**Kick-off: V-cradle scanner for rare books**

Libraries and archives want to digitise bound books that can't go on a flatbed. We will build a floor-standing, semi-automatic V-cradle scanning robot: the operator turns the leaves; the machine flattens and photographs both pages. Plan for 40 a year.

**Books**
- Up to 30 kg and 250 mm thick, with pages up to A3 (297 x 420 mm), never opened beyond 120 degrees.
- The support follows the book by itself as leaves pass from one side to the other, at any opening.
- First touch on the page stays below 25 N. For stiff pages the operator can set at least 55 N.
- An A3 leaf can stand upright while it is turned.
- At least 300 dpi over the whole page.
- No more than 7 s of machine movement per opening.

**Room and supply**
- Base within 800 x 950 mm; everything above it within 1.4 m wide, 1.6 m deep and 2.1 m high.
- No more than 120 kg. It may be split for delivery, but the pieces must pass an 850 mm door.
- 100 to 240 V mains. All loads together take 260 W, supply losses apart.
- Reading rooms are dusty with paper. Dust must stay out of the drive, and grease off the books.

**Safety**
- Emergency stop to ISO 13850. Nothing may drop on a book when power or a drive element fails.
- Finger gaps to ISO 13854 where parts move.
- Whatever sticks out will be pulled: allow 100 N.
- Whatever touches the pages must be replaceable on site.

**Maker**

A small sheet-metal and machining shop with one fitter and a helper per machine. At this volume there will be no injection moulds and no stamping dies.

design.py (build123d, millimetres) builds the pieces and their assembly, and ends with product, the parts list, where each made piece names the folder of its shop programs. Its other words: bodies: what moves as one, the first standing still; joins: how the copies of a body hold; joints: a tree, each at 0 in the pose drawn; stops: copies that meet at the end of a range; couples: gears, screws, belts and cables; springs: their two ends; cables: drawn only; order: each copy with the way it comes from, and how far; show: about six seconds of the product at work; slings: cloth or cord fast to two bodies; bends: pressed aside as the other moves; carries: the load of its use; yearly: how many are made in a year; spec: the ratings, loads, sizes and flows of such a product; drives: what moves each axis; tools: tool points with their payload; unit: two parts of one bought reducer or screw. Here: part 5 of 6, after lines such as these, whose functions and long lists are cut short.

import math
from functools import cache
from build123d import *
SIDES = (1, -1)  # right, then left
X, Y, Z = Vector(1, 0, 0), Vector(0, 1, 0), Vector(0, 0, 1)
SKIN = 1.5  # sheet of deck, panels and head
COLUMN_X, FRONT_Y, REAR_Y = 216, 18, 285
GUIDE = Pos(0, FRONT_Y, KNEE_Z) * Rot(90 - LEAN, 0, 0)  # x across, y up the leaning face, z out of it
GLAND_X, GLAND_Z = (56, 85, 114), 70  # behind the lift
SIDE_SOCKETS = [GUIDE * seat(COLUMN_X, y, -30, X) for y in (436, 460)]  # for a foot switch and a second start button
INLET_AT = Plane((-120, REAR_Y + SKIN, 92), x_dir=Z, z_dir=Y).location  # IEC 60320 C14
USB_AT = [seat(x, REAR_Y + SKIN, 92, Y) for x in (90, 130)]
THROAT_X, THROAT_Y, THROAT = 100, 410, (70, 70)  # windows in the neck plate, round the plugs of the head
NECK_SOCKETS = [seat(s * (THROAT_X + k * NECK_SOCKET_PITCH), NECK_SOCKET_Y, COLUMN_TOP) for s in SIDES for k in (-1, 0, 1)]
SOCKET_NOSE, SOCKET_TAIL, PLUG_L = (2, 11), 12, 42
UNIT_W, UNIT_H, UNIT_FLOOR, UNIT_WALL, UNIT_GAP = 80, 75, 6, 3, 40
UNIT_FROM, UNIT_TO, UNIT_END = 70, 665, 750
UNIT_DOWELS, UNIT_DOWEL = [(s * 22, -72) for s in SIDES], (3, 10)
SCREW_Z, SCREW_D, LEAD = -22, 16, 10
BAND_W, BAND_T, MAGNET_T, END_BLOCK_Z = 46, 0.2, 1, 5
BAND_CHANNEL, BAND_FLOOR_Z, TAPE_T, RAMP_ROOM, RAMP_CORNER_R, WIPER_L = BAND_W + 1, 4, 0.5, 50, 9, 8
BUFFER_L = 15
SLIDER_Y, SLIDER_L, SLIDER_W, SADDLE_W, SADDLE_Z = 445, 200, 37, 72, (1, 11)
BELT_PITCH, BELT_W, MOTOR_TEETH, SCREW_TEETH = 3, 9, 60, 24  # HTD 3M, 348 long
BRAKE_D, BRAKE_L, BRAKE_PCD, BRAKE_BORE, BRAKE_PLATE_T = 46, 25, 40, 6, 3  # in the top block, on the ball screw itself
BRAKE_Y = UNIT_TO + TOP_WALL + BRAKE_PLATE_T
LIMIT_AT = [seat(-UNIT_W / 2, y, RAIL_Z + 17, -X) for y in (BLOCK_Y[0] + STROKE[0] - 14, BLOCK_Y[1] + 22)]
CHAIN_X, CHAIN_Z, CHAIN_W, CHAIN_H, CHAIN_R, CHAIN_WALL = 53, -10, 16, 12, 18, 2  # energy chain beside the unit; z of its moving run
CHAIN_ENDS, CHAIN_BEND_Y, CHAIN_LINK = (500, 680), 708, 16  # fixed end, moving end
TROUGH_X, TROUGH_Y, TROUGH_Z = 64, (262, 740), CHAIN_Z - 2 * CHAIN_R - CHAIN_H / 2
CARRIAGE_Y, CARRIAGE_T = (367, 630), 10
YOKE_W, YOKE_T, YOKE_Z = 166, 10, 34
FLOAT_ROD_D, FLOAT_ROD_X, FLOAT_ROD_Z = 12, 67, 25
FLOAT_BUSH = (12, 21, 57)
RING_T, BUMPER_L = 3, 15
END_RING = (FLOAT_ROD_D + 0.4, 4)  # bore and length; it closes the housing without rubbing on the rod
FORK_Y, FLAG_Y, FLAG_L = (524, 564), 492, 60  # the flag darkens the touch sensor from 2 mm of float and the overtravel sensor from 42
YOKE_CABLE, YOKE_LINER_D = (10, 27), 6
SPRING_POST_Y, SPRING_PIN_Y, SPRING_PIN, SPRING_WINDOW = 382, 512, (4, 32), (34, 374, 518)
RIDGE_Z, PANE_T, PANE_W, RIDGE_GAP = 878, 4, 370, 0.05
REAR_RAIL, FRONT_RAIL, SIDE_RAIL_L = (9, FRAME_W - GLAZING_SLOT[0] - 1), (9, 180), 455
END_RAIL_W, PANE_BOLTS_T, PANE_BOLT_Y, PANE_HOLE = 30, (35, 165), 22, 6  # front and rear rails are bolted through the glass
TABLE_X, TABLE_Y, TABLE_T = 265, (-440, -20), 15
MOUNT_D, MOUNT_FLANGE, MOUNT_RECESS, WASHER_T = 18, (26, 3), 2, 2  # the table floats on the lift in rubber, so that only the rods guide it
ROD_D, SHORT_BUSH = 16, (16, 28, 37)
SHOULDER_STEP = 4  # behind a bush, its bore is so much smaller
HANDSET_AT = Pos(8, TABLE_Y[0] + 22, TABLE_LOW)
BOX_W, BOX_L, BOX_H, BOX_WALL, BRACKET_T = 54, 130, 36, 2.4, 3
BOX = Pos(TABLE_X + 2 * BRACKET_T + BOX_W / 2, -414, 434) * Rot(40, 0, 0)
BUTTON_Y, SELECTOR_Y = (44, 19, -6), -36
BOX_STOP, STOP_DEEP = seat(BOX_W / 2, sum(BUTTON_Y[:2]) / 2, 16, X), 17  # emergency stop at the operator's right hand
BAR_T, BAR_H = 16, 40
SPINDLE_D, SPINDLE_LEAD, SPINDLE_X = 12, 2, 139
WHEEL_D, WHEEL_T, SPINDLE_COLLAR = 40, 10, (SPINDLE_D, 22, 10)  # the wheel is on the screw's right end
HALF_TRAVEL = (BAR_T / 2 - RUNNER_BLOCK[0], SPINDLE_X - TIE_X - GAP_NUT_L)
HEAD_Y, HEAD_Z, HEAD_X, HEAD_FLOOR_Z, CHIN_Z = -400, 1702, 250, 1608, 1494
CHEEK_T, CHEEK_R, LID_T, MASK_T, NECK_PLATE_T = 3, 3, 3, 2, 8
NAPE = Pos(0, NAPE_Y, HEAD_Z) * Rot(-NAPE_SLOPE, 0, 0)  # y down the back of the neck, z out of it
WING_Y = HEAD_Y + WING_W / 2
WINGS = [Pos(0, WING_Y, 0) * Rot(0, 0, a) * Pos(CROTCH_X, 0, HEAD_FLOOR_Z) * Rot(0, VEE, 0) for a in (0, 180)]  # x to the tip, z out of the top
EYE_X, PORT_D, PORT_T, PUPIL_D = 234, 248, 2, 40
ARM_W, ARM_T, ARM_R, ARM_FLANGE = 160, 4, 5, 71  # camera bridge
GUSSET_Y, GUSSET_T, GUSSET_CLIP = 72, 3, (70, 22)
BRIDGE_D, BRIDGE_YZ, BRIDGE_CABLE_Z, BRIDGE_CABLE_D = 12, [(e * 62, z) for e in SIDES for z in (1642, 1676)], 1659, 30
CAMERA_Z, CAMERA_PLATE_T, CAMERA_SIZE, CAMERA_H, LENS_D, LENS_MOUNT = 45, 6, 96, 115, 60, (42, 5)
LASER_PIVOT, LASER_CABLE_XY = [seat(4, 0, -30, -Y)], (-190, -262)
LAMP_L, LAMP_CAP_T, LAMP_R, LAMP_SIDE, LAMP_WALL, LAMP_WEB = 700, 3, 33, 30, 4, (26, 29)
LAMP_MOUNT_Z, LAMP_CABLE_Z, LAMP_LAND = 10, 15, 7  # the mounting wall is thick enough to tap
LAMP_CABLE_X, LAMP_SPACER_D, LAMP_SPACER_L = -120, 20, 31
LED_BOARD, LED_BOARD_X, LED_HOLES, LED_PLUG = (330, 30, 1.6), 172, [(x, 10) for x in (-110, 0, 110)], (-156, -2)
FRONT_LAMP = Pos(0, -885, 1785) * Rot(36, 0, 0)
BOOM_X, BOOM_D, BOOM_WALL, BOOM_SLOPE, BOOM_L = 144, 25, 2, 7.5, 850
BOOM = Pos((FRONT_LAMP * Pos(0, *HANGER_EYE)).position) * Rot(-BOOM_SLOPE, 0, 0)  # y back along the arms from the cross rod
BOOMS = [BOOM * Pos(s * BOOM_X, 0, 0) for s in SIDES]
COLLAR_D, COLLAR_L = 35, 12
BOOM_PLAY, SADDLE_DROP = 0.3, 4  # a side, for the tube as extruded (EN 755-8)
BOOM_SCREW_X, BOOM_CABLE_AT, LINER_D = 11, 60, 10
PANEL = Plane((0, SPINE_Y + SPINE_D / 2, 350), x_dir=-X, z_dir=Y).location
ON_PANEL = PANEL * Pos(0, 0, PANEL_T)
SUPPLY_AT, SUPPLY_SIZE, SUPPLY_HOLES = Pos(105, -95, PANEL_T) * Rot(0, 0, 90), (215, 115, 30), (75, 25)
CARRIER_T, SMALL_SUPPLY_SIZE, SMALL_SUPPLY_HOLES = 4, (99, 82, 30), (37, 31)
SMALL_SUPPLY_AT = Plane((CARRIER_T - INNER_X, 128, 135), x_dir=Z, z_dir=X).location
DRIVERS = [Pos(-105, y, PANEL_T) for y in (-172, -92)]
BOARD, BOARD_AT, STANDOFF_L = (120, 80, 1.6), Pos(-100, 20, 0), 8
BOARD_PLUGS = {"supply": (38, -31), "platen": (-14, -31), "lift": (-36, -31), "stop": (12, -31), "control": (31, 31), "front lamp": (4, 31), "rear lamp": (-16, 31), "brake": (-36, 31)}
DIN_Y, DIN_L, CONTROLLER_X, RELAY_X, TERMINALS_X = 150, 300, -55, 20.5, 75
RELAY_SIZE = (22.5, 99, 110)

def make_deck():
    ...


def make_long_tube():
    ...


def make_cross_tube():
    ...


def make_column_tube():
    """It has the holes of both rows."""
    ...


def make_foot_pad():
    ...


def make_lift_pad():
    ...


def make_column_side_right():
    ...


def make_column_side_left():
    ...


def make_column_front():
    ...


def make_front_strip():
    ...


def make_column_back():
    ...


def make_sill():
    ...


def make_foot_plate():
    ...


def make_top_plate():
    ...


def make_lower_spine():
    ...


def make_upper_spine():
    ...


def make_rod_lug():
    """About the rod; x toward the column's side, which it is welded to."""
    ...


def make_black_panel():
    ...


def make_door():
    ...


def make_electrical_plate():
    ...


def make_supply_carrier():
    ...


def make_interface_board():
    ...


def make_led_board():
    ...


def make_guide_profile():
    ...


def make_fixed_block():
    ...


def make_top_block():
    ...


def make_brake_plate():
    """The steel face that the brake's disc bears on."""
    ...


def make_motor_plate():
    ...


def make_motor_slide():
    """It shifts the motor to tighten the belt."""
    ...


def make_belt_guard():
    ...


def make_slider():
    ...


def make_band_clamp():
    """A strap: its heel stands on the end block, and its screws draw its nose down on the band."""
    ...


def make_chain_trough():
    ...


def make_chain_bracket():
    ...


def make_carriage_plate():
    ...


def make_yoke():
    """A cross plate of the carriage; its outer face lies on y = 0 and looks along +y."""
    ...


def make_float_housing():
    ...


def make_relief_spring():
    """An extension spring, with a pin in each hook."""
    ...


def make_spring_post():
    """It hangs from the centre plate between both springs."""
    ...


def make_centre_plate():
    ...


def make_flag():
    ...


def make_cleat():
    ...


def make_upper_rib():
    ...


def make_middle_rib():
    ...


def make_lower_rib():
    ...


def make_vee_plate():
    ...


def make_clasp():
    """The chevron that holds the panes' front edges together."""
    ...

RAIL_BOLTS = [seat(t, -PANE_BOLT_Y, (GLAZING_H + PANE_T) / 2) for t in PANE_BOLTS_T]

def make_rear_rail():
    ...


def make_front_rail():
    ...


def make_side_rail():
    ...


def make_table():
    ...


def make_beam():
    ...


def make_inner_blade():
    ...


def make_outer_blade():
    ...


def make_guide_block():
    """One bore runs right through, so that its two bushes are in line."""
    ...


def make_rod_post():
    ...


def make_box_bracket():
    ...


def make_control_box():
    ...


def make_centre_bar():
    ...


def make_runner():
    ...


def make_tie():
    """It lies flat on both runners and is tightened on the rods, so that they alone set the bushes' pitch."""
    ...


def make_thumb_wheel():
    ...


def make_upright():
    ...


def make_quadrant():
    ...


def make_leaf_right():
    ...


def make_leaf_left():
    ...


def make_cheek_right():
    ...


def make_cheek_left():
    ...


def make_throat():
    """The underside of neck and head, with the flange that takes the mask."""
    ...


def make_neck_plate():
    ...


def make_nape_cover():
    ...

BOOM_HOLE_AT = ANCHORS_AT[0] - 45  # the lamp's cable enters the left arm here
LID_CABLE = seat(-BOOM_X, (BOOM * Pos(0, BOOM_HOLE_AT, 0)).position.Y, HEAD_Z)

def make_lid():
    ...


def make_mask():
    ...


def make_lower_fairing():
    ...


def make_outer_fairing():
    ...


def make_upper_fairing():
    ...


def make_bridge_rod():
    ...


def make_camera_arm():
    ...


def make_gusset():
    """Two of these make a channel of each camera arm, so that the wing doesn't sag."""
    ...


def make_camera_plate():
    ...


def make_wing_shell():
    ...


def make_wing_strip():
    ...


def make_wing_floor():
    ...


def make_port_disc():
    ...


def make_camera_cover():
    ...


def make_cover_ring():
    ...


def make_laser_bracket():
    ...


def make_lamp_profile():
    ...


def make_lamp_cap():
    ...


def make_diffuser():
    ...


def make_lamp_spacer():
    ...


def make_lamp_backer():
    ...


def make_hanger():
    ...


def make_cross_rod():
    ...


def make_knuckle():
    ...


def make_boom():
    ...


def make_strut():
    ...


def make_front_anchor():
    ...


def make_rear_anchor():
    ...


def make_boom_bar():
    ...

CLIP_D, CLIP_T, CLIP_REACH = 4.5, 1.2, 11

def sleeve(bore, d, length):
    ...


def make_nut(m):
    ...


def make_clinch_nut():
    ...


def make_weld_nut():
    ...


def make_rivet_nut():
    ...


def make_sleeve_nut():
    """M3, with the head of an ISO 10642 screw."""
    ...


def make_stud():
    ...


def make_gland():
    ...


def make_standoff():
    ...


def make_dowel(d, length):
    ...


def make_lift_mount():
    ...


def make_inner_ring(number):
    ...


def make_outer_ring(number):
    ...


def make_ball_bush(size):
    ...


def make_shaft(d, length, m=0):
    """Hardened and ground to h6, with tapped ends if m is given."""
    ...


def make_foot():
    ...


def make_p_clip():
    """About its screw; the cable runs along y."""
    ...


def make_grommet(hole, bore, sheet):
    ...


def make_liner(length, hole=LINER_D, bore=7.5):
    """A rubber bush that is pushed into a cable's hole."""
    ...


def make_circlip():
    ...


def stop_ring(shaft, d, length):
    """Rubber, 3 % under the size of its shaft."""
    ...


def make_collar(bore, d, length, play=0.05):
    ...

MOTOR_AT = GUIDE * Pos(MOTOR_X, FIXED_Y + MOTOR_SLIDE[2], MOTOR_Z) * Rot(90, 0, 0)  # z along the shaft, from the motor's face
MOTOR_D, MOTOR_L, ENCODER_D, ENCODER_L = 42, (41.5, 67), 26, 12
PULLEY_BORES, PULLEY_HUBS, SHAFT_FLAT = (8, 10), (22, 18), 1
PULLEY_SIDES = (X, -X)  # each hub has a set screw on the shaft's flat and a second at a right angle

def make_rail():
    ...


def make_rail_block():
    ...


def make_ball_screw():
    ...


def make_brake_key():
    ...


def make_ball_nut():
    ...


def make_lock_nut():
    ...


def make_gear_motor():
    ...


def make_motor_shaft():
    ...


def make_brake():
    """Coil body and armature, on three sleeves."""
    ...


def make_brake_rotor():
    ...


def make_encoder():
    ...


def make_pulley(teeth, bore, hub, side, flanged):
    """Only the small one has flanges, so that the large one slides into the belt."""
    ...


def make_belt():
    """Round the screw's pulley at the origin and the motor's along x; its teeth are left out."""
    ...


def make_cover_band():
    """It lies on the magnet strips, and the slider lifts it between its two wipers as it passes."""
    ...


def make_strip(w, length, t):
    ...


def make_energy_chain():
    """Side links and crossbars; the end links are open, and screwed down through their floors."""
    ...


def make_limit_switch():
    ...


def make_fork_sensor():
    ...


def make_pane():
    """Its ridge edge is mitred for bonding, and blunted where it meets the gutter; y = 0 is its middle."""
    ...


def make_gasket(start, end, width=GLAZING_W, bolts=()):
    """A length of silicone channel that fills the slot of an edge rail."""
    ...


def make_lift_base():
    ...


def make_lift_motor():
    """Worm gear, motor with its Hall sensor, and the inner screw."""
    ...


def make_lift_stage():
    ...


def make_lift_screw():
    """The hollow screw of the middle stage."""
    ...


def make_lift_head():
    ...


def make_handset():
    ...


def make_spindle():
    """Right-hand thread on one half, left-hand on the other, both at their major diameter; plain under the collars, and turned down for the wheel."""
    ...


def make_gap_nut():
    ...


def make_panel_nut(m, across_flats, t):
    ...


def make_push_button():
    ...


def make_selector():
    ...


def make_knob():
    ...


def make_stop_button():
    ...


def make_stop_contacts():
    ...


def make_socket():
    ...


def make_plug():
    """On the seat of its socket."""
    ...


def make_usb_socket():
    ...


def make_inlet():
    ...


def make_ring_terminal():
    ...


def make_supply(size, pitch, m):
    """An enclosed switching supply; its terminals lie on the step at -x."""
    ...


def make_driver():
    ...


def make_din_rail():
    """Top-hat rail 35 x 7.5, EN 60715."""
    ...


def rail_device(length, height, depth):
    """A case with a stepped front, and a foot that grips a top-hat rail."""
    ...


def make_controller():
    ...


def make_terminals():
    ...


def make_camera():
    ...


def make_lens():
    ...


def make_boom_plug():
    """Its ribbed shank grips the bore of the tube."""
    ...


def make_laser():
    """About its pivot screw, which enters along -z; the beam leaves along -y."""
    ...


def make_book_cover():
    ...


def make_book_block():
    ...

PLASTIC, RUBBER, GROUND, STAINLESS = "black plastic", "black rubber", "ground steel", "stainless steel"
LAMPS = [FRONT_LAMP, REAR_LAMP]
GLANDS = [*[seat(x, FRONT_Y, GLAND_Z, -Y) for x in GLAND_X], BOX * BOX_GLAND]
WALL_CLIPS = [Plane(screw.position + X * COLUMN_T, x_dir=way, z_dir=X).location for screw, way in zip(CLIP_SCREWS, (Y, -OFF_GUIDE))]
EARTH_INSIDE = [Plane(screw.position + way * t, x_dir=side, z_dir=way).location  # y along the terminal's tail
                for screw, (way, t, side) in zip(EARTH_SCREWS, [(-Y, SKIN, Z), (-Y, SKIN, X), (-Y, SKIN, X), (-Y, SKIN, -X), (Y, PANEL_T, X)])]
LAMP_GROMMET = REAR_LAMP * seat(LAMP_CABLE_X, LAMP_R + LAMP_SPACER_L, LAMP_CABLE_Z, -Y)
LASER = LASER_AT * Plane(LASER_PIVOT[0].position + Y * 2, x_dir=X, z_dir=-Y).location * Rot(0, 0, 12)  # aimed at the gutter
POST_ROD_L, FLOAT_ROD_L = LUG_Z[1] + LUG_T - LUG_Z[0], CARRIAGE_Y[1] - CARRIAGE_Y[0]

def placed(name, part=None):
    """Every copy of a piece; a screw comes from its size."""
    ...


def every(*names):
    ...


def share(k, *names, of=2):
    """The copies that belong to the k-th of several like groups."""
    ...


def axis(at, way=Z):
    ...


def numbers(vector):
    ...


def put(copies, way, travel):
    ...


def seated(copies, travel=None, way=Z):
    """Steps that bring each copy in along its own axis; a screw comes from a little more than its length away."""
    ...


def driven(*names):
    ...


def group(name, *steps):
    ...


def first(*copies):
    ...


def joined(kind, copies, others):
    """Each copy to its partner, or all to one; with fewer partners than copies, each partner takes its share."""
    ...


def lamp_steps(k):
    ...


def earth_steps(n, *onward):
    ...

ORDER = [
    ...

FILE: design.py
    group("front lamp", *lamp_steps(0), put(every("Hanger"), axis(FRONT_LAMP, Y), 20), *driven("Hanger screw")),
    *[group(f"boom {k + 1}", first(f"Boom-{k + 1}"), put(share(k, "Collar"), axis(BOOM, Y), 440), put(f"Knuckle-{k + 1}", axis(BOOM, -Y), 30)) for k in (0, 1)],
    group("lid", first("Lid-1"), *seated(["Liner-1"], 10), put(every("Boom bar", "Strut"), Z, 20), put(every("Front anchor", "Rear anchor"), Z, 20), *driven("Strut screw", "Anchor screw"), put("@boom 1", axis(BOOM, -Y), 120),
          put("@boom 2", axis(BOOM, -Y), 120), *seated(every("Boom plug"), 15), *seated(["Liner-2", "Liner-3"], 8), put("@front lamp", axis(FRONT_LAMP, -Y), 50), put("Cross rod-1", X, 420), *driven("Hanger set screw", "Knuckle set screw", "Boom set screw")),
    put("Nape cover-1", axis(NAPE), 40), *driven("Nape screw"), put("@lid", Z, 30), *driven("Lid screw"), put("Mask-1", -Y, 20), *driven("Mask screw"),
    # electrics, door and book
    group("controller", first("DIN rail-1"), put("Safety relay-1", X, 190), put("Controller-1", X, 170), put("Terminals-1", -X, 130)),
    group("electrics", first("Electrical plate-1"), *seated(every("Plate nut"), 5), *seated(every("Standoff"), 12, -Z), *earth_steps(5), put(every("Main supply", "Driver", "Interface board"), Y, 20),
          put("@controller", Y, 20), *driven("Supply screw", "Driver screw", "Board screw")),
    group("door", first("Door-1"), *earth_steps(4)),
    put("@electrics", Y, 150), *driven("Plate screw"), put("@door", Y, 20), *driven("Door screw"), put(every("Book cover", "Book block"), Z, 60),
]

JOINS = [
    *joined("weld", every("Long tube", "Cross tube", "Column tube", "Lift pad"), "Deck-1"), *joined("weld", every("Foot pad"), every("Long tube")),
    *[[cross, long, "weld"] for cross in every("Cross tube", "Column tube") for long in every("Long tube")],
    *[[piece, side, "weld"] for piece in every("Column front", "Column back", "Sill", "Foot plate", "Top plate") for side in every("Column side right", "Column side left")],
    *joined("weld", every("Column front", "Lower spine"), "Foot plate-1"), *joined("weld", every("Lower spine", "Top plate"), "Upper spine-1"),
    *joined("weld", every("Rod lug"), every("Column side right", "Column side left")),
    *[[piece, cheek, "weld"] for piece in every("Neck plate", "Throat") for cheek in every("Cheek right", "Cheek left")],
    *[join for name in ("Lower fairing", "Upper fairing") for partner in (every("Cheek right", "Cheek left"), every("Outer fairing")) for join in joined("weld", every(name), partner)],
    *joined("weld", every("Wing strip"), every("Wing shell")), *joined("weld", every("Gusset"), every("Camera arm")),
    *[["Lift pad-1", tube, "weld"] for tube in every("Cross tube")], *joined("weld", every("Rod lug"), "Column front-1"),
    *joined("weld", every("Foot weld nut"), every("Column tube")), *joined("weld", every("Top weld nut"), "Top plate-1"),
    *joined("crimp", every("Lower rivet nut"), "Lower spine-1"), *joined("crimp", every("Upper rivet nut"), "Upper spine-1"),  # set blind, with rivet nut tongs
    *joined("press", every("Port nut"), every("Camera arm")), *joined("press", every("Stud"), every("Camera arm")),
    *joined("press", every("Deck nut"), "Deck-1"), *joined("press", every("Column nut"), every("Column side right", "Column side left")), *joined("press", every("Strip nut"), "Column front-1"),
    *joined("press", every("Cheek nut"), every("Cheek right", "Cheek left")), *joined("press", every("Throat nut"), "Throat-1"), *joined("press", every("Plate nut", "Standoff"), "Electrical plate-1"),
    *joined("press", every("Dowel"), "Top plate-1"), ["Spindle bush-1", "Centre bar-1", "press"], ["Floating outer ring-1", "Top block-1", "press"],
    *joined("glue", every("Post bush"), every("Guide block")), *joined("glue", every("Float bush"), every("Float housing")), *joined("glue", every("Mouth ring", "Heel ring"), 2 * every("Float housing")),  # retaining compound
    *joined("glue", every("Runner bush"), every("Runner")), *joined("glue", every("Centre bush"), "Centre bar-1"),
    *joined("press", every("Lift ring"), every("Post rod")), *joined("press", every("Float ring"), every("Float rod")), *joined("press", every("Bumper"), every("Float rod")),
    *joined("press", every("Boom plug"), every("Boom")), *joined("press", every("Cradle ring"), 2 * every("Cradle rod")), *joined("press", every("Liner"), ["Lid-1", "Boom-2", "Boom-2"]),
    *joined("press", every("Lamp liner"), every("Lamp profile")), *joined("press", every("Bridge liner"), every("Camera arm")), ["Yoke liner-1", "Yoke-2", "press"],
    *joined("glue", every("Buffer"), every("Fixed block", "Top block")), *joined("glue", every("Cover ring"), every("Camera cover")), *joined("glue", every("Knuckle"), every("Boom")),
    *[join for edge in ("Rear", "Front", "Side") for partner in (f"{edge} rail", "Pane") for join in joined("glue", every(f"{edge} gasket"), every(partner))],
    ["Pane-1", "Pane-2", "glue"],  # clear UV adhesive along the ridge
    *joined("clamp", every("Controller", "Safety relay", "Terminals"), "DIN rail-1"),
    *joined("press", every("Unit dowel"), "Guide profile-1"), *joined("press", every("Spring pin"), "Carriage plate-1"), ["Post pin-1", "Spring post-1", "press"],
    ["Encoder-1", "Brake-1", "glue"],
    *joined("glue", every("Magnet strip"), "Guide profile-1"), *joined("magnet", every("Magnet strip"), "Cover band-1"), *joined("glue", every("Slide tape", "Wiper"), "Slider-1"),
]

HALF = ("Tie", "Gap nut", "Gap nut screw", "Runner", "Runner bush", "Tie screw", "Upright", "Upright screw", "Quadrant", "Quadrant screw", "Leaf screw")
BODIES = {
    "frame": ["Deck-1"],
    "motor": every("Motor shaft", "Motor pulley") + share(0, "Pulley set screw"),
    "ball screw": every("Ball screw", "Screw pulley", "Lock nut", "Fixed inner ring", "Floating inner ring", "Circlip", "Brake key", "Brake rotor") + share(1, "Pulley set screw"),
    "carriage": every("Slider", "Rail block", "Block screw", "Ball nut", "Nut screw", "Carriage plate", "Carriage screw", "Yoke", "Yoke screw", "Yoke liner", "Float rod", "Float ring", "Bumper", "Fork sensor", "Fork screw",
                      "Slide tape", "Wiper", "Spring pin", "Relief spring", "Chain bracket", "Chain bracket screw") + share(1, "Chain screw", "Chain nut"),
    "glass": every("Centre plate", "Float housing", "Float bush", "Mouth ring", "Heel ring", "Outer housing screw", "Inner housing screw", "Flag", "Flag screw", "Cleat", "Cleat screw", "Upper rib", "Middle rib", "Lower rib",
                   "Rib screw", "Rib end screw", "Vee plate", "Rear rail", "Rear rail screw", "Side rail", "Side rail screw", "Front rail", "Rear gasket", "Side gasket", "Front gasket", "Pane", "Clasp", "Clasp screw",
                   "Pane bush", "Pane bolt", "Pane nut", "Grease screw", "Spring post", "Spring post screw", "Post pin"),
    "lift stage": every("Lift stage"),
    "lift screw": every("Lift screw"),
    "table": every("Table", "Lift head", "Lift top bolt", "Beam", "Inner blade", "Outer blade", "Beam screw", "Table screw", "Guide block", "Post bush", "Guide screw", "Rod post", "Post screw",
                   "Post set screw", "Cradle rod", "Cradle ring", "Handset", "Handset screw", "Box bracket", "Bracket screw", "Control box", "Box screw", "Push button", "Button nut", "Selector",
                   "Selector nut", "Knob", "Stop button", "Stop contacts", "Lift mount", "Lift washer") + ["Gland-4", "Gland nut-4"],
    "centre": every("Centre bar", "Centre bush", "Spindle bush"),
    "spindle": every("Spindle", "Thumb wheel", "Wheel set screw", "Spindle collar", "Collar set screw", "End washer", "Spindle screw"),
    "right half": ["Leaf right-1", *share(0, *HALF)],
    "left half": ["Leaf left-1", *share(1, *HALF)],
    "book": every("Book cover", "Book block"),
}


def joint(name, kind, on, moves, at, way, span=None, **more):
    return {"name": name, "type": kind, "on": on, "moves": moves, "at": numbers(at.position), "axis": numbers(way), **({"range": list(span)} if span else {}), **more}


def stops(name, span, low, high):
    return [{"joint": name, "at": end, "between": pair} for end, pair in zip(span, (low, high))]


GAP_TURNS = [travel * 360 / SPINDLE_LEAD for travel in HALF_TRAVEL]
SCREW_RATIO = 360 / LEAD  # degrees of the ball screw for a millimetre of the platen
PLATEN_SPEED = 420 / 60 * MOTOR_TEETH / SCREW_TEETH * LEAD
PLATEN_FORCE = round(0.8 * SCREW_TEETH / MOTOR_TEETH * 2000 * math.pi / LEAD * 0.85)  # belt and ball screw pass 85 %
# The platen creeps at 20 mm/s over the last 25 mm to the book. There the touch sensor marks contact: the carriage goes on or back at 40 mm/s as far as the set pressure asks (22 to 64 N),
# and follows the glass whenever it sinks back, so that a heavy book has time to centre. Higher up, the same sensor means an obstacle, and stops platen and lift.
ON_BOOK, CREEP, OVERRUN = -230, 25, 15  # stroke at which the glass lies on this book


def cable(d, finish, *stations):
    """A station is a point on the frame, or (body, point); the cable runs smoothly from one to the next."""
    bodies, points = zip(*[station if isinstance(station, tuple) and len(station) == 2 else ("frame", station) for station in stations])
    points = [point.position if isinstance(point, Location) else Vector(point) for point in points]
    runs = [b - a for a, b in zip(points, points[1:])]
    ways = [a / a.length ** 2 + b / b.length ** 2 for a, b in zip([runs[0], *runs], [*runs, runs[-1]])]
    return {"d": d, "finish": finish, "through": [[body, numbers(point), numbers(way.normalized())] for body, point, way in zip(bodies, points, ways)]}


def run(frame, *points, body="frame"):
    return [(body, frame * Pos(*point)) for point in points]


def rising(frame, x, y, z, height=22):
    """Two stations straight above a terminal, toward it."""
    return run(frame, (x, y, z + height), (x, y, z))


def board_plug(name):
    return rising(PANEL * BOARD_AT, *BOARD_PLUGS[name], STANDOFF_L + BOARD[2], 40)


def supply_terminal(y):
    return rising(PANEL * SUPPLY_AT, 7 - SUPPLY_SIZE[0] / 2, y, SUPPLY_SIZE[2] - 12, 30)


def camera_supply_terminal(y):
    return rising(SMALL_SUPPLY_AT, 7 - SMALL_SUPPLY_SIZE[0] / 2, y, SMALL_SUPPLY_SIZE[2] - 12, 30)


def driver_plug(k, x):
    return rising(PANEL * DRIVERS[k], x, 27, 18, 35)


def controller_plug(x, y):
    return rising(ON_PANEL * Pos(CONTROLLER_X, DIN_Y, 0), x, y * 34, 46.2, 35)


def terminal(x, y):
    return rising(ON_PANEL * Pos(TERMINALS_X, DIN_Y, 0), x, y * 18, 30.8, 35)


def relay_plug(x, y):
    return rising(ON_PANEL * Pos(RELAY_X, DIN_Y, 0), x, y * 37, 0.7 * RELAY_SIZE[2], 30)


def back(stations):
    return stations[::-1]


def through_front(k):
    return [(GLAND_X[k], y, GLAND_Z) for y in (FRONT_Y - 25, FRONT_Y + 14)]


def into_socket(at):
    return run(at, (0, 0, -SOCKET_TAIL - 25), (0, 0, -SOCKET_TAIL))


def up_the_column(n):
    """From the lower column, beside the linear unit, to socket n of the top plate."""
    x = NECK_SOCKETS[n].position.X
    return [(x, 215, 680), *run(GUIDE, (x, 360, -80), (x, 700, -66)), *into_socket(NECK_SOCKETS[n])]


def up_the_neck(n):
    """From the plug on that socket to the top of the neck."""
    x = NECK_SOCKETS[n].position.X
    return [*run(NECK_SOCKETS[n], (0, 0, PLUG_L), (0, -5, PLUG_L + 18)), (x, 345, 1382), (x, 40, 1620)]


def into_top_block(lane, *points):
    """Up behind the energy chain, and in at the block's open end."""
    return [(135 + lane, 226, 680), *run(GUIDE, (70 + lane, 360, -92), (70 + lane, 735, -88), (50, 772 + lane, -70), (14, 768 + lane, lane - 56), *points)]


def to_camera(k, n, lane):
    s = SIDES[k]
    clip = math.copysign(GUSSET_Y - CLIP_T - CLIP_D / 2, s * lane), GUSSET_CLIP[1] + CLIP_REACH
    return [*up_the_neck(n), (s * (THROAT_X + lane), -150, BRIDGE_CABLE_Z), (s * 170, WING_Y + lane, BRIDGE_CABLE_Z), (s * (COLUMN_X + 12), WING_Y + lane, BRIDGE_CABLE_Z - 1),
            *run(WINGS[k], (GUSSET_CLIP[0] - 14, *clip), (GUSSET_CLIP[0] + 14, *clip), (EYE_X - CAMERA_SIZE / 2 - 25, s * 2 * lane, 72), (EYE_X - CAMERA_SIZE / 2, s * 2 * lane, 72))]


def into_lamp(k):
    """Through the wall to the plug of the nearer board."""
    return run(LAMPS[k], (LAMP_CABLE_X, LAMP_R + 8, LAMP_CABLE_Z), (LAMP_CABLE_X, LAMP_R - LAMP_LAND - 3, LAMP_CABLE_Z), (-85, 12, 11), (-LED_BOARD_X - LED_PLUG[0] - 14, -LED_PLUG[1], 13), (-LED_BOARD_X - LED_PLUG[0], -LED_PLUG[1], LAMP_WEB[0] - LED_BOARD[2]))


def lamp_link(k):
    (x, y), z = LED_PLUG, LAMP_WEB[0] - LED_BOARD[2]
    return cable(2, "red rubber", *run(LAMPS[k], (-LED_BOARD_X - x, -y - 4, z), (-LED_BOARD_X - x + 6, -y - 4, z - 10), (LED_BOARD_X + x - 6, y, z - 10), (LED_BOARD_X + x, y, z)))


INLET_TAGS = [back(rising(INLET_AT * Rot(180, 0, 0), 0, y, 24, 25)) for y in (-12, 0, 12)]
EARTH_TAGS = [run(stud, (0, 30, 6), (0, 16, 5.5)) for stud in EARTH_INSIDE]
BLACK_LEAD, GREY_LEAD, MAINS_LEAD, EARTH_LEAD = RUBBER, "#8f949b rubber", "#5a3a22 rubber", "#7fae2e rubber"
MOTOR_END = sum(MOTOR_L)

# Rails: 100 to 240 V, 3 A at most, comes from the fused and switched inlet to both supplies, each by a lead of three cores.
# The inlet's earth has its own stud on the welded column; door and electrical plate each have a lead from a stud beside it. Mains stays behind that door.
# 24 V, 13.4 A (main supply) feeds the interface board: 6.3 A fuse for the platen, 5 A for the lift, 4 A for controller, safety relay, brake, sensors, laser and lamps (1 A each).
# The stop button's two break contacts go through the terminals to the two channels of the safety relay. It closes only when the top green button is pressed and let go.
# Its three make contacts pass 24 V to the platen's driver, to the lift's driver and to the brake, each apart from the others, so that a sinking platen can't feed its own brake.
# Its break contact tells the controller, which drops every move, and opens the brake again only once the platen's driver holds the load.
# Driver 2 (5 A, 10 A peak) runs the platen motor (2.8 A, 5.6 A peak) and reads the encoder on the ball screw; if the belt fails, its following error closes the brake (0.3 A, 314 N).
# Driver 1 runs the lift (4 A) and reads its Hall sensor and end switches. The controller commands both drivers.
# The overtravel sensor is wired to the limit inputs of both drivers: dark or cut off, it bars the lift from rising and the platen from sinking, 16 mm before the float's end.
# Both limit switches, the touch sensor, handset, control box and side sockets go to the controller's inputs; the laser hangs on one of its outputs.
# Every plug of the board is of another series, and every socket of the top plate has another number of pins; the head's leads are threaded before their plugs go on.
# 12 V, 4.2 A (camera supply) feeds both cameras (1 A each) with the controller's trigger; their USB leads end at the sockets on the sill.
CABLES = [
    cable(6, MAINS_LEAD, *INLET_TAGS[0], (-125, 215, 125), *supply_terminal(30)),
    cable(6, MAINS_LEAD, *INLET_TAGS[2], (-140, 195, 92), *camera_supply_terminal(-24)),
    cable(3, EARTH_LEAD, *INLET_TAGS[1], (-100, 228, 84), (-88, 262, 88), *EARTH_TAGS[0]),
    cable(3, EARTH_LEAD, *back(EARTH_TAGS[1]), (-25, 266, 165), (-60, 258, 130), (-95, 262, 165), *EARTH_TAGS[3]),
    cable(3, EARTH_LEAD, *back(EARTH_TAGS[2]), (8, 250, 150), (-25, 180, 165), *EARTH_TAGS[4]),
    cable(6, BLACK_LEAD, *back(supply_terminal(-30)), (-45, 222, 200), (20, 222, 310), *board_plug("supply")),
    cable(5, BLACK_LEAD, *back(board_plug("platen")), (88, 212, 312), *driver_plug(1, 20)),
    cable(5, BLACK_LEAD, *back(board_plug("lift")), (112, 228, 305), (112, 228, 235), *driver_plug(0, -4)),
    cable(7, BLACK_LEAD, *back(board_plug("stop")), (66, 232, 372), (10, 262, 430), *relay_plug(0, -1)),
    cable(4, GREY_LEAD, *back(relay_plug(5, 1)), (-42, 264, 540), (-52, 240, 526), *terminal(-24, 1)),
    cable(3, GREY_LEAD, *back(relay_plug(-5, 1)), (6, 262, 540), *controller_plug(30, 1)),
    cable(5, GREY_LEAD, *back(board_plug("control")), (69, 232, 425), *controller_plug(-10, -1)),
    cable(4, GREY_LEAD, *back(controller_plug(20, -1)), (35, 246, 400), (55, 240, 310), *driver_plug(1, 34)),
    cable(4, GREY_LEAD, *back(controller_plug(34, -1)), (21, 252, 400), (45, 246, 245), *driver_plug(0, 34)),
    cable(6, GREY_LEAD, *back(controller_plug(52, -1)), (-2, 246, 440), (-40, 240, 436), *terminal(-24, -1)),
    # platen motor, brake and encoder
    cable(5, BLACK_LEAD, *back(driver_plug(1, -18)), (150, 240, 400), (150, 215, 620), *run(MOTOR_AT, (0, -65, -MOTOR_END + 12), (0, -MOTOR_D / 2 + 0.5, -MOTOR_END + 12))),
    cable(4, BLACK_LEAD, *back(board_plug("brake")), (128, 236, 480), *into_top_block(0, (4, 740, -62), (0, 714, -62), (0, BRAKE_Y + 12, SCREW_Z - BRAKE_D / 2))),
    cable(4, GREY_LEAD, *back(driver_plug(1, -32)), (172, 248, 400), *into_top_block(8, (0, 742, -52), (0, 726, -47), (0, BRAKE_Y + BRAKE_L + ENCODER_L / 2, SCREW_Z - ENCODER_D / 2))),
    # sensors
    cable(3, BLACK_LEAD, *back(terminal(-20, 1)), (-62, 205, 590), *run(GUIDE * LIMIT_AT[0], (0, 0, 48), (0, 0, 24))),
    cable(3, BLACK_LEAD, *back(terminal(-10, 1)), (-66, 222, 640), *run(GUIDE, (-75, 400, -70)), *run(GUIDE * LIMIT_AT[1], (0, 0, 42), (0, 0, 24))),
    cable(3, BLACK_LEAD, *back(terminal(-30, 1)), (-44, 238, 570), (30, 225, 660),
          *run(GUIDE, (CHAIN_X, 225, -70), *[(CHAIN_X, y, CHAIN_Z - 2 * CHAIN_R + 1.5) for y in (TROUGH_Y[0], *CHAIN_ENDS, CHAIN_BEND_Y)], (CHAIN_X, CHAIN_BEND_Y + CHAIN_R, CHAIN_Z - CHAIN_R)),
          *run(GUIDE, (CHAIN_X, CHAIN_BEND_Y, CHAIN_Z), (CHAIN_X, CHAIN_ENDS[1], CHAIN_Z + 1.5), (CHAIN_X - 1, 665, 2), (44, 664, 20), (22, 664, YOKE_CABLE[1]),
               *[(YOKE_CABLE[0], CARRIAGE_Y[1] + y, YOKE_CABLE[1]) for y in (YOKE_T + 12, YOKE_T + 2, -2, -12)], (4.75, FORK_Y[1] + 25, 25), (4.75, FORK_Y[1] + 4, 25), body="carriage")),
    cable(3, BLACK_LEAD, *run(GUIDE, (4.75, FORK_Y[1] - 4, 25), (4.75, FORK_Y[0] + 4, 25), body="carriage")),
    cable(3, BLACK_LEAD, *back(terminal(4, -1)), (-72, 238, 430), (50, 232, 320), *driver_plug(1, 4)),
    cable(3, BLACK_LEAD, *back(terminal(14, -1)), (-82, 242, 425), (70, 246, 225), *driver_plug(0, -20)),
    *[cable(4, GREY_LEAD, *back(terminal(20 + 5 * k, 1)), (-40, 250, 600 + 8 * k), (130, 250, 800), *run(socket, (0, 0, -70)), *into_socket(socket)) for k, socket in enumerate(SIDE_SOCKETS)],
    # lift, handset and control box
    cable(7, BLACK_LEAD, *back(driver_plug(0, 10)), (85, 215, 130), (62, 140, 90), *back(through_front(0)), (30, -34, 64), (-35, -44, 54), (-63, -72, 50), (-52, -98, 52), (-37, -112, 54)),

    cable(6, GREY_LEAD, *back(controller_plug(-50, -1)), (185, 258, 400), (150, 235, 125), (90, 140, 88), *back(through_front(1)), (86, -48, 98), (92, -84, 143), (120, -130, 176), (148, -180, 233), (159, -215, 307),
          ("table", (152, -232, 370)), ("table", (110, -275, 425)), *run(HANDSET_AT, (10, 55, -11), (10, 22, -9), body="table")),
    cable(6, GREY_LEAD, *back(terminal(-10, -1)), (-62, 246, 435), (30, 252, 250), (112, 226, 120), (112, 140, 86), *back(through_front(2)), (140, -36, 72), (205, -62, 74), (268, -92, 54), (292, -128, 50), (262, -168, 78),
          (226, -190, 130), (187, -210, 218), (176, -225, 308), ("table", (188, -240, 382)), ("table", (235, -262, 432)), ("table", (286, -268, 454)), ("table", (298, -292, 508)),
          *run(GLANDS[3], (0, 0, 27), (0, 0, -8), body="table"), *run(BOX, (0, BUTTON_Y[0] + 6.5, 13), body="table")),
    *[cable(2, "red rubber", *run(BOX, (s * 6.5, a, 13), (s * 15, a - 4, 11), (s * 15, b + 4, 11), (s * 6.5, b, 13), body="table")) for s, a, b in zip((-1, 1), BUTTON_Y, BUTTON_Y[1:])],
    *[cable(2, "red rubber", *run(BOX, (-4.6, BUTTON_Y[0] - 4.6, 16 + z), (-7, 34, 16 + z), body="table"),
            ("table", BOX * Pos(0, 0, z) * BOX_STOP * Pos(0, 0, -BOX_WALL - STOP_DEEP - 8)), ("table", BOX * Pos(0, 0, z) * BOX_STOP * Pos(0, 0, -BOX_WALL - STOP_DEEP))) for z in (0, -4)],
    *[cable(2, "red rubber", *run(BOX, (-6.5, y, 13), (-x, y - 8, 7), (14 - 1.5 * x, SELECTOR_Y + 7, 7), (14 - 1.5 * x, SELECTOR_Y, BOX_H - BOX_WALL - 14.5), body="table")) for x, y in zip((15, 11), BUTTON_Y[1:])],
    # cameras, laser and lamps
    *[cable(CLIP_D, GREY_LEAD, *run(at, (0, 0, -24), (0, 0, -42)), (at.position.X, 250, 150), (at.position.X / 2, 268, 330), (s * 70, 262, 570), *up_the_column(3 * k + 1)) for k, (at, s) in enumerate(zip(back(USB_AT), SIDES))],
    cable(5, BLACK_LEAD, *back(camera_supply_terminal(20)), (-120, 105, 135), (-110, 100, 420), (-120, 110, 555), (-125, 175, 588), (-112, 218, 560), *terminal(32, 1)),
    *[cable(CLIP_D, BLACK_LEAD, *back(terminal(12 * k, 1)), (s * 60 - 30, 232, 600), *up_the_column(3 * k)) for k, s in enumerate(SIDES)],
    *[cable(CLIP_D, finish, *to_camera(k, 3 * k + n, lane)) for k in (0, 1) for n, finish, lane in ((0, BLACK_LEAD, -6), (1, GREY_LEAD, 6))],
    cable(CLIP_D, BLACK_LEAD, *back(terminal(32, -1)), (-175, 222, 500), *run(WALL_CLIPS[0], (CLIP_REACH, -14, CLIP_D / 2 + CLIP_T), (CLIP_REACH, 14, CLIP_D / 2 + CLIP_T)), (-200, 225, 850),
          *run(WALL_CLIPS[1], (CLIP_REACH, -14, CLIP_D / 2 + CLIP_T), (CLIP_REACH, 14, CLIP_D / 2 + CLIP_T)), (-165, 385, 1232), *into_socket(NECK_SOCKETS[5])),
    cable(CLIP_D, BLACK_LEAD, *up_the_neck(5), (-175, -170, 1632), *run(Pos(*LASER_CABLE_XY, HEAD_FLOOR_Z), (0, 0, 10), (0, 0, -8)), *run(LASER, (0, 0, -34), (0, 0, -16))),
    cable(3.5, BLACK_LEAD, *back(board_plug("rear lamp")), (116, 240, 480), (0, 250, 620), (-140, 225, 720), *run(GUIDE, (-145, 400, -70), (-135, 690, -45)), *run(LAMP_GROMMET, (0, 0, -14)), *into_lamp(1)),
    cable(3.5, BLACK_LEAD, *back(board_plug("front lamp")), (96, 246, 470), *up_the_column(2)),
    cable(3.5, BLACK_LEAD, *up_the_neck(2), (0, -40, 1650), (-120, -100, 1660), *run(LID_CABLE, (0, 0, -16), (0, 0, 10)),
          *run(BOOMS[1], (0, BOOM_HOLE_AT, -BOOM_D / 2 + 2), (0, BOOM_HOLE_AT - 14, 2), (0, BOOM_HOLE_AT - 40, 2), (0, BOOM_CABLE_AT + 40, 2), (0, BOOM_CABLE_AT + 14, 2), (0, BOOM_CABLE_AT, -BOOM_D / 2 + 2),
               (0, BOOM_CABLE_AT - 2, -BOOM_D / 2 - 8), (12, BOOM_CABLE_AT - 28, -32)), *into_lamp(0)),
    lamp_link(0), lamp_link(1),
]


if __name__ == "__main__":
    assembly = Compound(children=[
        *placed("Deck", make_deck()),  # Deck
        *placed("Long tube", make_long_tube()),  # Long tube
        *placed("Cross tube", make_cross_tube()),  # Cross tube
        *placed("Column tube", make_column_tube()),  # Column tube
        *placed("Foot pad", make_foot_pad()),  # Foot pad
        *placed("Lift pad", make_lift_pad()),  # Lift pad
        *placed("Column side right", make_column_side_right()),  # Column side right
        *placed("Column side left", make_column_side_left()),  # Column side left
        *placed("Column front", make_column_front()),  # Column front
        *placed("Column back", make_column_back()),  # Column back
        *placed("Front strip", make_front_strip()),  # Front strip
        *placed("Sill", make_sill()),  # Sill
        *placed("Foot plate", make_foot_plate()),  # Foot plate
        *placed("Top plate", make_top_plate()),  # Top plate
        *placed("Lower spine", make_lower_spine()),  # Lower spine
        *placed("Upper spine", make_upper_spine()),  # Upper spine
        *placed("Rod lug", make_rod_lug()),  # Rod lug
        *placed("Black panel", make_black_panel()),  # Black panel
        *placed("Door", make_door()),  # Door
        *placed("Electrical plate", make_electrical_plate()),  # Electrical plate
        *placed("Supply carrier", make_supply_carrier()),  # Supply carrier
        *placed("Interface board", make_interface_board()),  # Interface board
        *placed("Guide profile", make_guide_profile()),  # Guide profile
        *placed("Fixed block", make_fixed_block()),  # Fixed block
        *placed("Top block", make_top_block()),  # Top block
        *placed("Motor plate", make_motor_plate()),  # Motor plate
        *placed("Motor slide", make_motor_slide()),  # Motor slide
        *placed("Brake plate", make_brake_plate()),  # Brake plate
        *placed("Belt guard", make_belt_guard()),  # Belt guard
        *placed("Slider", make_slider()),  # Slider
        *placed("Band clamp", make_band_clamp()),  # Band clamp
        *placed("Chain trough", make_chain_trough()),  # Chain trough
        *placed("Chain bracket", make_chain_bracket()),  # Chain bracket
        *placed("Carriage plate", make_carriage_plate()),  # Carriage plate
        *placed("Yoke", make_yoke()),  # Yoke
        *placed("Float housing", make_float_housing()),  # Float housing
        *placed("Centre plate", make_centre_plate()),  # Centre plate
        *placed("Flag", make_flag()),  # Flag
        *placed("Relief spring", make_relief_spring()),  # Relief spring
        *placed("Spring post", make_spring_post()),  # Spring post
        *placed("Cleat", make_cleat()),  # Cleat
        *placed("Upper rib", make_upper_rib()),  # Upper rib
        *placed("Middle rib", make_middle_rib()),  # Middle rib
        *placed("Lower rib", make_lower_rib()),  # Lower rib
        *placed("Vee plate", make_vee_plate()),  # Vee plate
        *placed("Rear rail", make_rear_rail()),  # Rear rail
        *placed("Front rail", make_front_rail()),  # Front rail
        *placed("Side rail", make_side_rail()),  # Side rail
        *placed("Clasp", make_clasp()),  # Clasp
        *placed("Table", make_table()),  # Table
        *placed("Beam", make_beam()),  # Beam
        *placed("Inner blade", make_inner_blade()),  # Inner blade
        *placed("Outer blade", make_outer_blade()),  # Outer blade
        *placed("Guide block", make_guide_block()),  # Guide block
        *placed("Rod post", make_rod_post()),  # Rod post
        *placed("Box bracket", make_box_bracket()),  # Box bracket
        *placed("Control box", make_control_box()),  # Control box
        *placed("Centre bar", make_centre_bar()),  # Centre bar
        *placed("Thumb wheel", make_thumb_wheel()),  # Thumb wheel
        *placed("Runner", make_runner()),  # Runner
        *placed("Tie", make_tie()),  # Tie
        *placed("Upright", make_upright()),  # Upright
        *placed("Quadrant", make_quadrant()),  # Quadrant
        *placed("Leaf right", make_leaf_right()),  # Leaf right
        *placed("Leaf left", make_leaf_left()),  # Leaf left
        *placed("Neck plate", make_neck_plate()),  # Neck plate
        *placed("Cheek right", make_cheek_right()),  # Cheek right
        *placed("Cheek left", make_cheek_left()),  # Cheek left
        *placed("Throat", make_throat()),  # Throat
        *placed("Lower fairing", make_lower_fairing()),  # Lower fairing
        *placed("Outer fairing", make_outer_fairing()),  # Outer fairing
        *placed("Upper fairing", make_upper_fairing()),  # Upper fairing
        *placed("Nape cover", make_nape_cover()),  # Nape cover
        *placed("Lid", make_lid()),  # Lid
        *placed("Mask", make_mask()),  # Mask
        *placed("Bridge rod", make_bridge_rod()),  # Bridge rod
        *placed("Camera arm", make_camera_arm()),  # Camera arm
        *placed("Gusset", make_gusset()),  # Gusset
        *placed("Camera plate", make_camera_plate()),  # Camera plate
        *placed("Wing shell", make_wing_shell()),  # Wing shell
        *placed("Wing strip", make_wing_strip()),  # Wing strip
        *placed("Wing floor", make_wing_floor()),  # Wing floor
        *placed("Port disc", make_port_disc()),  # Port disc
        *placed("Camera cover", make_camera_cover()),  # Camera cover
        *placed("Cover ring", make_cover_ring()),  # Cover ring
        *placed("Laser bracket", make_laser_bracket()),  # Laser bracket
        *placed("Lamp profile", make_lamp_profile()),  # Lamp profile
        *placed("Lamp cap", make_lamp_cap()),  # Lamp cap
        *placed("Diffuser", make_diffuser()),  # Diffuser
        *placed("LED board", make_led_board()),  # LED board
        *placed("Lamp spacer", make_lamp_spacer()),  # Lamp spacer
        *placed("Lamp backer", make_lamp_backer()),  # Lamp backer
        *placed("Hanger", make_hanger()),  # Hanger
        *placed("Cross rod", make_cross_rod()),  # Cross rod
        *placed("Knuckle", make_knuckle()),  # Knuckle
        *placed("Boom", make_boom()),  # Boom
        *placed("Strut", make_strut()),  # Strut
        *placed("Front anchor", make_front_anchor()),  # Front anchor
        *placed("Rear anchor", make_rear_anchor()),  # Rear anchor
        *placed("Boom bar", make_boom_bar()),  # Boom bar
        *placed("Foot", make_foot()),  # Foot
        *placed("Deck nut", make_clinch_nut()),  # Deck nut
        *placed("Column nut", make_clinch_nut()),  # Column nut
        *placed("Strip nut", make_clinch_nut()),  # Strip nut
        *placed("Cheek nut", make_clinch_nut()),  # Cheek nut
        *placed("Throat nut", make_clinch_nut()),  # Throat nut
        *placed("Plate nut", make_clinch_nut()),  # Plate nut
        *placed("Port nut", make_clinch_nut()),  # Port nut
        *placed("Foot weld nut", make_weld_nut()),  # Foot weld nut
        *placed("Top weld nut", make_weld_nut()),  # Top weld nut
        *placed("Lower rivet nut", make_rivet_nut()),  # Lower rivet nut
        *placed("Upper rivet nut", make_rivet_nut()),  # Upper rivet nut
        *placed("Stud", make_stud()),  # Stud
        *placed("Lower stud nut", make_nut(5)),  # Lower stud nut
        *placed("Upper stud nut", make_nut(5)),  # Upper stud nut
        *placed("Standoff", make_standoff()),  # Standoff
        *placed("Dowel", make_dowel(6, 12)),  # Dowel
        *placed("Unit dowel", make_dowel(*UNIT_DOWEL)),  # Unit dowel
        *placed("Spring pin", make_dowel(*SPRING_PIN)),  # Spring pin
        *placed("Post pin", make_dowel(*SPRING_PIN)),  # Post pin
        *placed("Post rod", make_shaft(ROD_D, POST_ROD_L)),  # Post rod
        *placed("Post bush", make_ball_bush(SHORT_BUSH)),  # Post bush
        *placed("Lift ring", stop_ring(ROD_D, 34, RING_T)),  # Lift ring
        *placed("Rail", make_rail()),  # Rail
        *placed("Rail block", make_rail_block()),  # Rail block
        *placed("Ball screw", make_ball_screw()),  # Ball screw
        *placed("Ball nut", make_ball_nut()),  # Ball nut
        *placed("Lock nut", make_lock_nut()),  # Lock nut
        *placed("Fixed inner ring", make_inner_ring("6001")),  # Fixed inner ring
        *placed("Fixed outer ring", make_outer_ring("6001")),  # Fixed outer ring
        *placed("Floating inner ring", make_inner_ring("6000")),  # Floating inner ring
        *placed("Floating outer ring", make_outer_ring("6000")),  # Floating outer ring
        *placed("Circlip", make_circlip()),  # Circlip
        *placed("Buffer", sleeve(SCREW_D + 1, 28, BUFFER_L)),  # Buffer
        *placed("Gear motor", make_gear_motor()),  # Gear motor
        *placed("Motor shaft", make_motor_shaft()),  # Motor shaft
        *placed("Brake", make_brake()),  # Brake
        *placed("Brake rotor", make_brake_rotor()),  # Brake rotor
        *placed("Brake key", make_brake_key()),  # Brake key
        *placed("Encoder", make_encoder()),  # Encoder
        *placed("Motor pulley", make_pulley(MOTOR_TEETH, PULLEY_BORES[0], PULLEY_HUBS[0], PULLEY_SIDES[0], False)),  # Motor pulley
        *placed("Screw pulley", make_pulley(SCREW_TEETH, PULLEY_BORES[1], PULLEY_HUBS[1], PULLEY_SIDES[1], True)),  # Screw pulley
        *placed("Belt", make_belt()),  # Belt
        *placed("Cover band", make_cover_band()),  # Cover band
        *placed("Magnet strip", make_strip((BAND_W - UNIT_GAP) / 2, UNIT_TO - UNIT_FROM, MAGNET_T)),  # Magnet strip
        *placed("Slide tape", make_strip(BAND_W, SLIDER_L - 2 * RAMP_ROOM - 2, TAPE_T)),  # Slide tape
        *placed("Wiper", make_strip(BAND_CHANNEL, WIPER_L, SADDLE_Z[1] - BAND_T)),  # Wiper
        *placed("Energy chain", make_energy_chain()),  # Energy chain
        *placed("Chain nut", make_nut(3)),  # Chain nut
        *placed("Limit switch", make_limit_switch()),  # Limit switch
        *placed("Fork sensor", make_fork_sensor()),  # Fork sensor
        *placed("Float rod", make_shaft(FLOAT_ROD_D, FLOAT_ROD_L, 5)),  # Float rod
        *placed("Float bush", make_ball_bush(FLOAT_BUSH)),  # Float bush
        *placed("Mouth ring", sleeve(END_RING[0], FLOAT_BUSH[1] - 0.03, END_RING[1])),  # Mouth ring
        *placed("Heel ring", sleeve(END_RING[0], FLOAT_BUSH[1] - SHOULDER_STEP - 0.03, END_RING[1])),  # Heel ring
        *placed("Float ring", stop_ring(FLOAT_ROD_D, 26, RING_T)),  # Float ring
        *placed("Bumper", stop_ring(FLOAT_ROD_D, 26, BUMPER_L)),  # Bumper
        *placed("Pane", make_pane()),  # Pane
        *placed("Pane bush", sleeve(4.2, PANE_HOLE - 0.2, PANE_T)),  # Pane bush
        *placed("Pane nut", make_sleeve_nut()),  # Pane nut
        *placed("Rear gasket", make_gasket(*REAR_RAIL, END_RAIL_W, RAIL_BOLTS)),  # Rear gasket
        *placed("Front gasket", make_gasket(*FRONT_RAIL, END_RAIL_W, RAIL_BOLTS)),  # Front gasket
        *placed("Side gasket", make_gasket(0, SIDE_RAIL_L)),  # Side gasket
        *placed("Lift base", make_lift_base()),  # Lift base
        *placed("Lift motor", make_lift_motor()),  # Lift motor
        *placed("Lift stage", make_lift_stage()),  # Lift stage
        *placed("Lift screw", make_lift_screw()),  # Lift screw
        *placed("Lift head", make_lift_head()),  # Lift head
        *placed("Lift mount", make_lift_mount()),  # Lift mount
        *placed("Lift washer", sleeve(8.4, 24, WASHER_T)),  # Lift washer
        *placed("Handset", make_handset()),  # Handset
        *placed("Cradle rod", make_shaft(ROD_D, 2 * TABLE_X)),  # Cradle rod
        *placed("Cradle ring", stop_ring(ROD_D, 34, RING_T)),  # Cradle ring
        *placed("Runner bush", make_ball_bush(SHORT_BUSH)),  # Runner bush
        *placed("Centre bush", make_ball_bush(SHORT_BUSH)),  # Centre bush
        *placed("Spindle bush", sleeve(SPINDLE_D + 0.05, 16.04, BAR_T)),  # Spindle bush
        *placed("Spindle", make_spindle()),  # Spindle
        *placed("Gap nut", make_gap_nut()),  # Gap nut
        *placed("End washer", sleeve(5.3, 15, 1.2)),  # End washer
        *placed("Spindle collar", make_collar(*SPINDLE_COLLAR)),  # Spindle collar
        *placed("Push button", make_push_button()),  # Push button
        *placed("Button nut", make_panel_nut(16, 19, 3)),  # Button nut
        *placed("Selector", make_selector()),  # Selector
        *placed("Selector nut", make_panel_nut(10, 14, 2.5)),  # Selector nut
        *placed("Knob", make_knob()),  # Knob
        *placed("Stop button", make_stop_button()),  # Stop button
        *placed("Stop contacts", make_stop_contacts()),  # Stop contacts
        *placed("Socket", make_socket()),  # Socket
        *placed("Socket nut", make_panel_nut(16, 19, 3)),  # Socket nut
        *placed("Side socket", make_socket()),  # Side socket
        *placed("Side socket nut", make_panel_nut(16, 19, 3)),  # Side socket nut
        *placed("Plug", make_plug()),  # Plug
        *placed("USB socket", make_usb_socket()),  # USB socket
        *placed("USB nut", make_panel_nut(22, 27, 5)),  # USB nut
        *placed("Inlet", make_inlet()),  # Inlet
        *placed("Inlet nut", make_nut(3)),  # Inlet nut
        *placed("Earth nut", make_nut(4)),  # Earth nut
        *placed("Earth lock nut", make_nut(4)),  # Earth lock nut
        *placed("Earth terminal", make_ring_terminal()),  # Earth terminal
        *placed("Clip", make_p_clip()),  # Clip
        *placed("Clip nut", make_nut(4)),  # Clip nut
        *placed("Gusset clip", make_p_clip()),  # Gusset clip
        *placed("Gusset clip nut", make_nut(4)),  # Gusset clip nut
        *placed("Gland", make_gland()),  # Gland
        *placed("Gland nut", make_panel_nut(12, 18, 5)),  # Gland nut
        *placed("Bridge liner", make_liner(ARM_T + CHEEK_T, BRIDGE_CABLE_D, 24)),  # Bridge liner
        *placed("Yoke liner", make_liner(YOKE_T, YOKE_LINER_D, 3)),  # Yoke liner
        *placed("Small grommet", make_grommet(8, 5, SKIN)),  # Small grommet
        *placed("Liner", make_liner(4)),  # Liner
        *placed("Lamp liner", make_liner(LAMP_LAND)),  # Lamp liner
        *placed("Main supply", make_supply(SUPPLY_SIZE, SUPPLY_HOLES, 4)),  # Main supply
        *placed("Camera supply", make_supply(SMALL_SUPPLY_SIZE, SMALL_SUPPLY_HOLES, 3)),  # Camera supply
        *placed("Driver", make_driver()),  # Driver
        *placed("DIN rail", make_din_rail()),  # DIN rail
        *placed("Controller", make_controller()),  # Controller
        *placed("Safety relay", rail_device(*RELAY_SIZE)),  # Safety relay
        *placed("Terminals", make_terminals()),  # Terminals
        *placed("Camera", make_camera()),  # Camera
        *placed("Lens", make_lens()),  # Lens
        *placed("Laser", make_laser()),  # Laser
        *placed("Collar", make_collar(BOOM_D, COLLAR_D, COLLAR_L, 2 * BOOM_PLAY)),  # Collar
        *placed("Boom plug", make_boom_plug()),  # Boom plug
        *placed("Book cover", make_book_cover()),  # Book cover
        *placed("Book block", make_book_block()),  # Book block
        *placed("Column bolt"),  # Column bolt
        *placed("Lift foot bolt"),  # Lift foot bolt
        *placed("Head bolt"),  # Head bolt
        *placed("Deck screw"),  # Deck screw
        *placed("Wall clip screw"),  # Wall clip screw
        *placed("Gusset clip screw"),  # Gusset clip screw
        *placed("Carrier screw"),  # Carrier screw
        *placed("Door screw"),  # Door screw
        *placed("Panel screw"),  # Panel screw
        *placed("Strip screw"),  # Strip screw
        *placed("Inlet screw"),  # Inlet screw
        *placed("Earth screw"),  # Earth screw
        *placed("Lug set screw"),  # Lug set screw
        *placed("Plate screw"),  # Plate screw
        *placed("Supply screw"),  # Supply screw
        *placed("Camera supply screw"),  # Camera supply screw
        *placed("Driver screw"),  # Driver screw
        *placed("Board screw"),  # Board screw
        *placed("Rail screw"),  # Rail screw
        *placed("Unit screw"),  # Unit screw
        *placed("Block screw"),  # Block screw
        *placed("Nut screw"),  # Nut screw
        *placed("Fixed screw"),  # Fixed screw
        *placed("Top screw"),  # Top screw
        *placed("Motor screw"),  # Motor screw
        *placed("Slide screw"),  # Slide screw
        *placed("Brake screw"),  # Brake screw
        *placed("Trough screw"),  # Trough screw
        *placed("Chain bracket screw"),  # Chain bracket screw
        *placed("Chain screw"),  # Chain screw
        *placed("Guard screw"),  # Guard screw
        *placed("Pulley set screw"),  # Pulley set screw
        *placed("Clamp screw"),  # Clamp screw
        *placed("Carriage screw"),  # Carriage screw
        *placed("Yoke screw"),  # Yoke screw
        *placed("Fork screw"),  # Fork screw
        *placed("Outer housing screw"),  # Outer housing screw
        *placed("Inner housing screw"),  # Inner housing screw
        *placed("Grease screw"),  # Grease screw
        *placed("Flag screw"),  # Flag screw
        *placed("Spring post screw"),  # Spring post screw
        *placed("Cleat screw"),  # Cleat screw
        *placed("Rib screw"),  # Rib screw
        *placed("Rib end screw"),  # Rib end screw
        *placed("Rear rail screw"),  # Rear rail screw
        *placed("Side rail screw"),  # Side rail screw
        *placed("Clasp screw"),  # Clasp screw
        *placed("Pane bolt"),  # Pane bolt
        *placed("Beam screw"),  # Beam screw
        *placed("Guide screw"),  # Guide screw
        *placed("Table screw"),  # Table screw
        *placed("Lift top bolt"),  # Lift top bolt
        *placed("Post screw"),  # Post screw
        *placed("Post set screw"),  # Post set screw
        *placed("Handset screw"),  # Handset screw
        *placed("Bracket screw"),  # Bracket screw
        *placed("Box screw"),  # Box screw
        *placed("Wheel set screw"),  # Wheel set screw
        *placed("Collar set screw"),  # Collar set screw
        *placed("Spindle screw"),  # Spindle screw
        *placed("Tie screw"),  # Tie screw
        *placed("Gap nut screw"),  # Gap nut screw
        *placed("Upright screw"),  # Upright screw
        *placed("Quadrant screw"),  # Quadrant screw
        *placed("Leaf screw"),  # Leaf screw
        *placed("Bridge screw"),  # Bridge screw
        *placed("Camera screw"),  # Camera screw
        *placed("Port screw"),  # Port screw
        *placed("Wing screw"),  # Wing screw
        *placed("Cover screw"),  # Cover screw
        *placed("Mask screw"),  # Mask screw
        *placed("Lid screw"),  # Lid screw
        *placed("Nape screw"),  # Nape screw
        *placed("Laser bracket screw"),  # Laser bracket screw
        *placed("Laser screw"),  # Laser screw
        *placed("LED screw"),  # LED screw
        *placed("Cap screw"),  # Cap screw
        *placed("Spacer screw"),  # Spacer screw
        *placed("Hanger screw"),  # Hanger screw
        *placed("Hanger set screw"),  # Hanger set screw
        *placed("Knuckle set screw"),  # Knuckle set screw
        *placed("Boom set screw"),  # Boom set screw
        *placed("Strut screw"),  # Strut screw
        *placed("Anchor screw"),  # Anchor screw
    ])

product = {
    "name": "V-cradle book scanning robot",
    "yearly": 40,
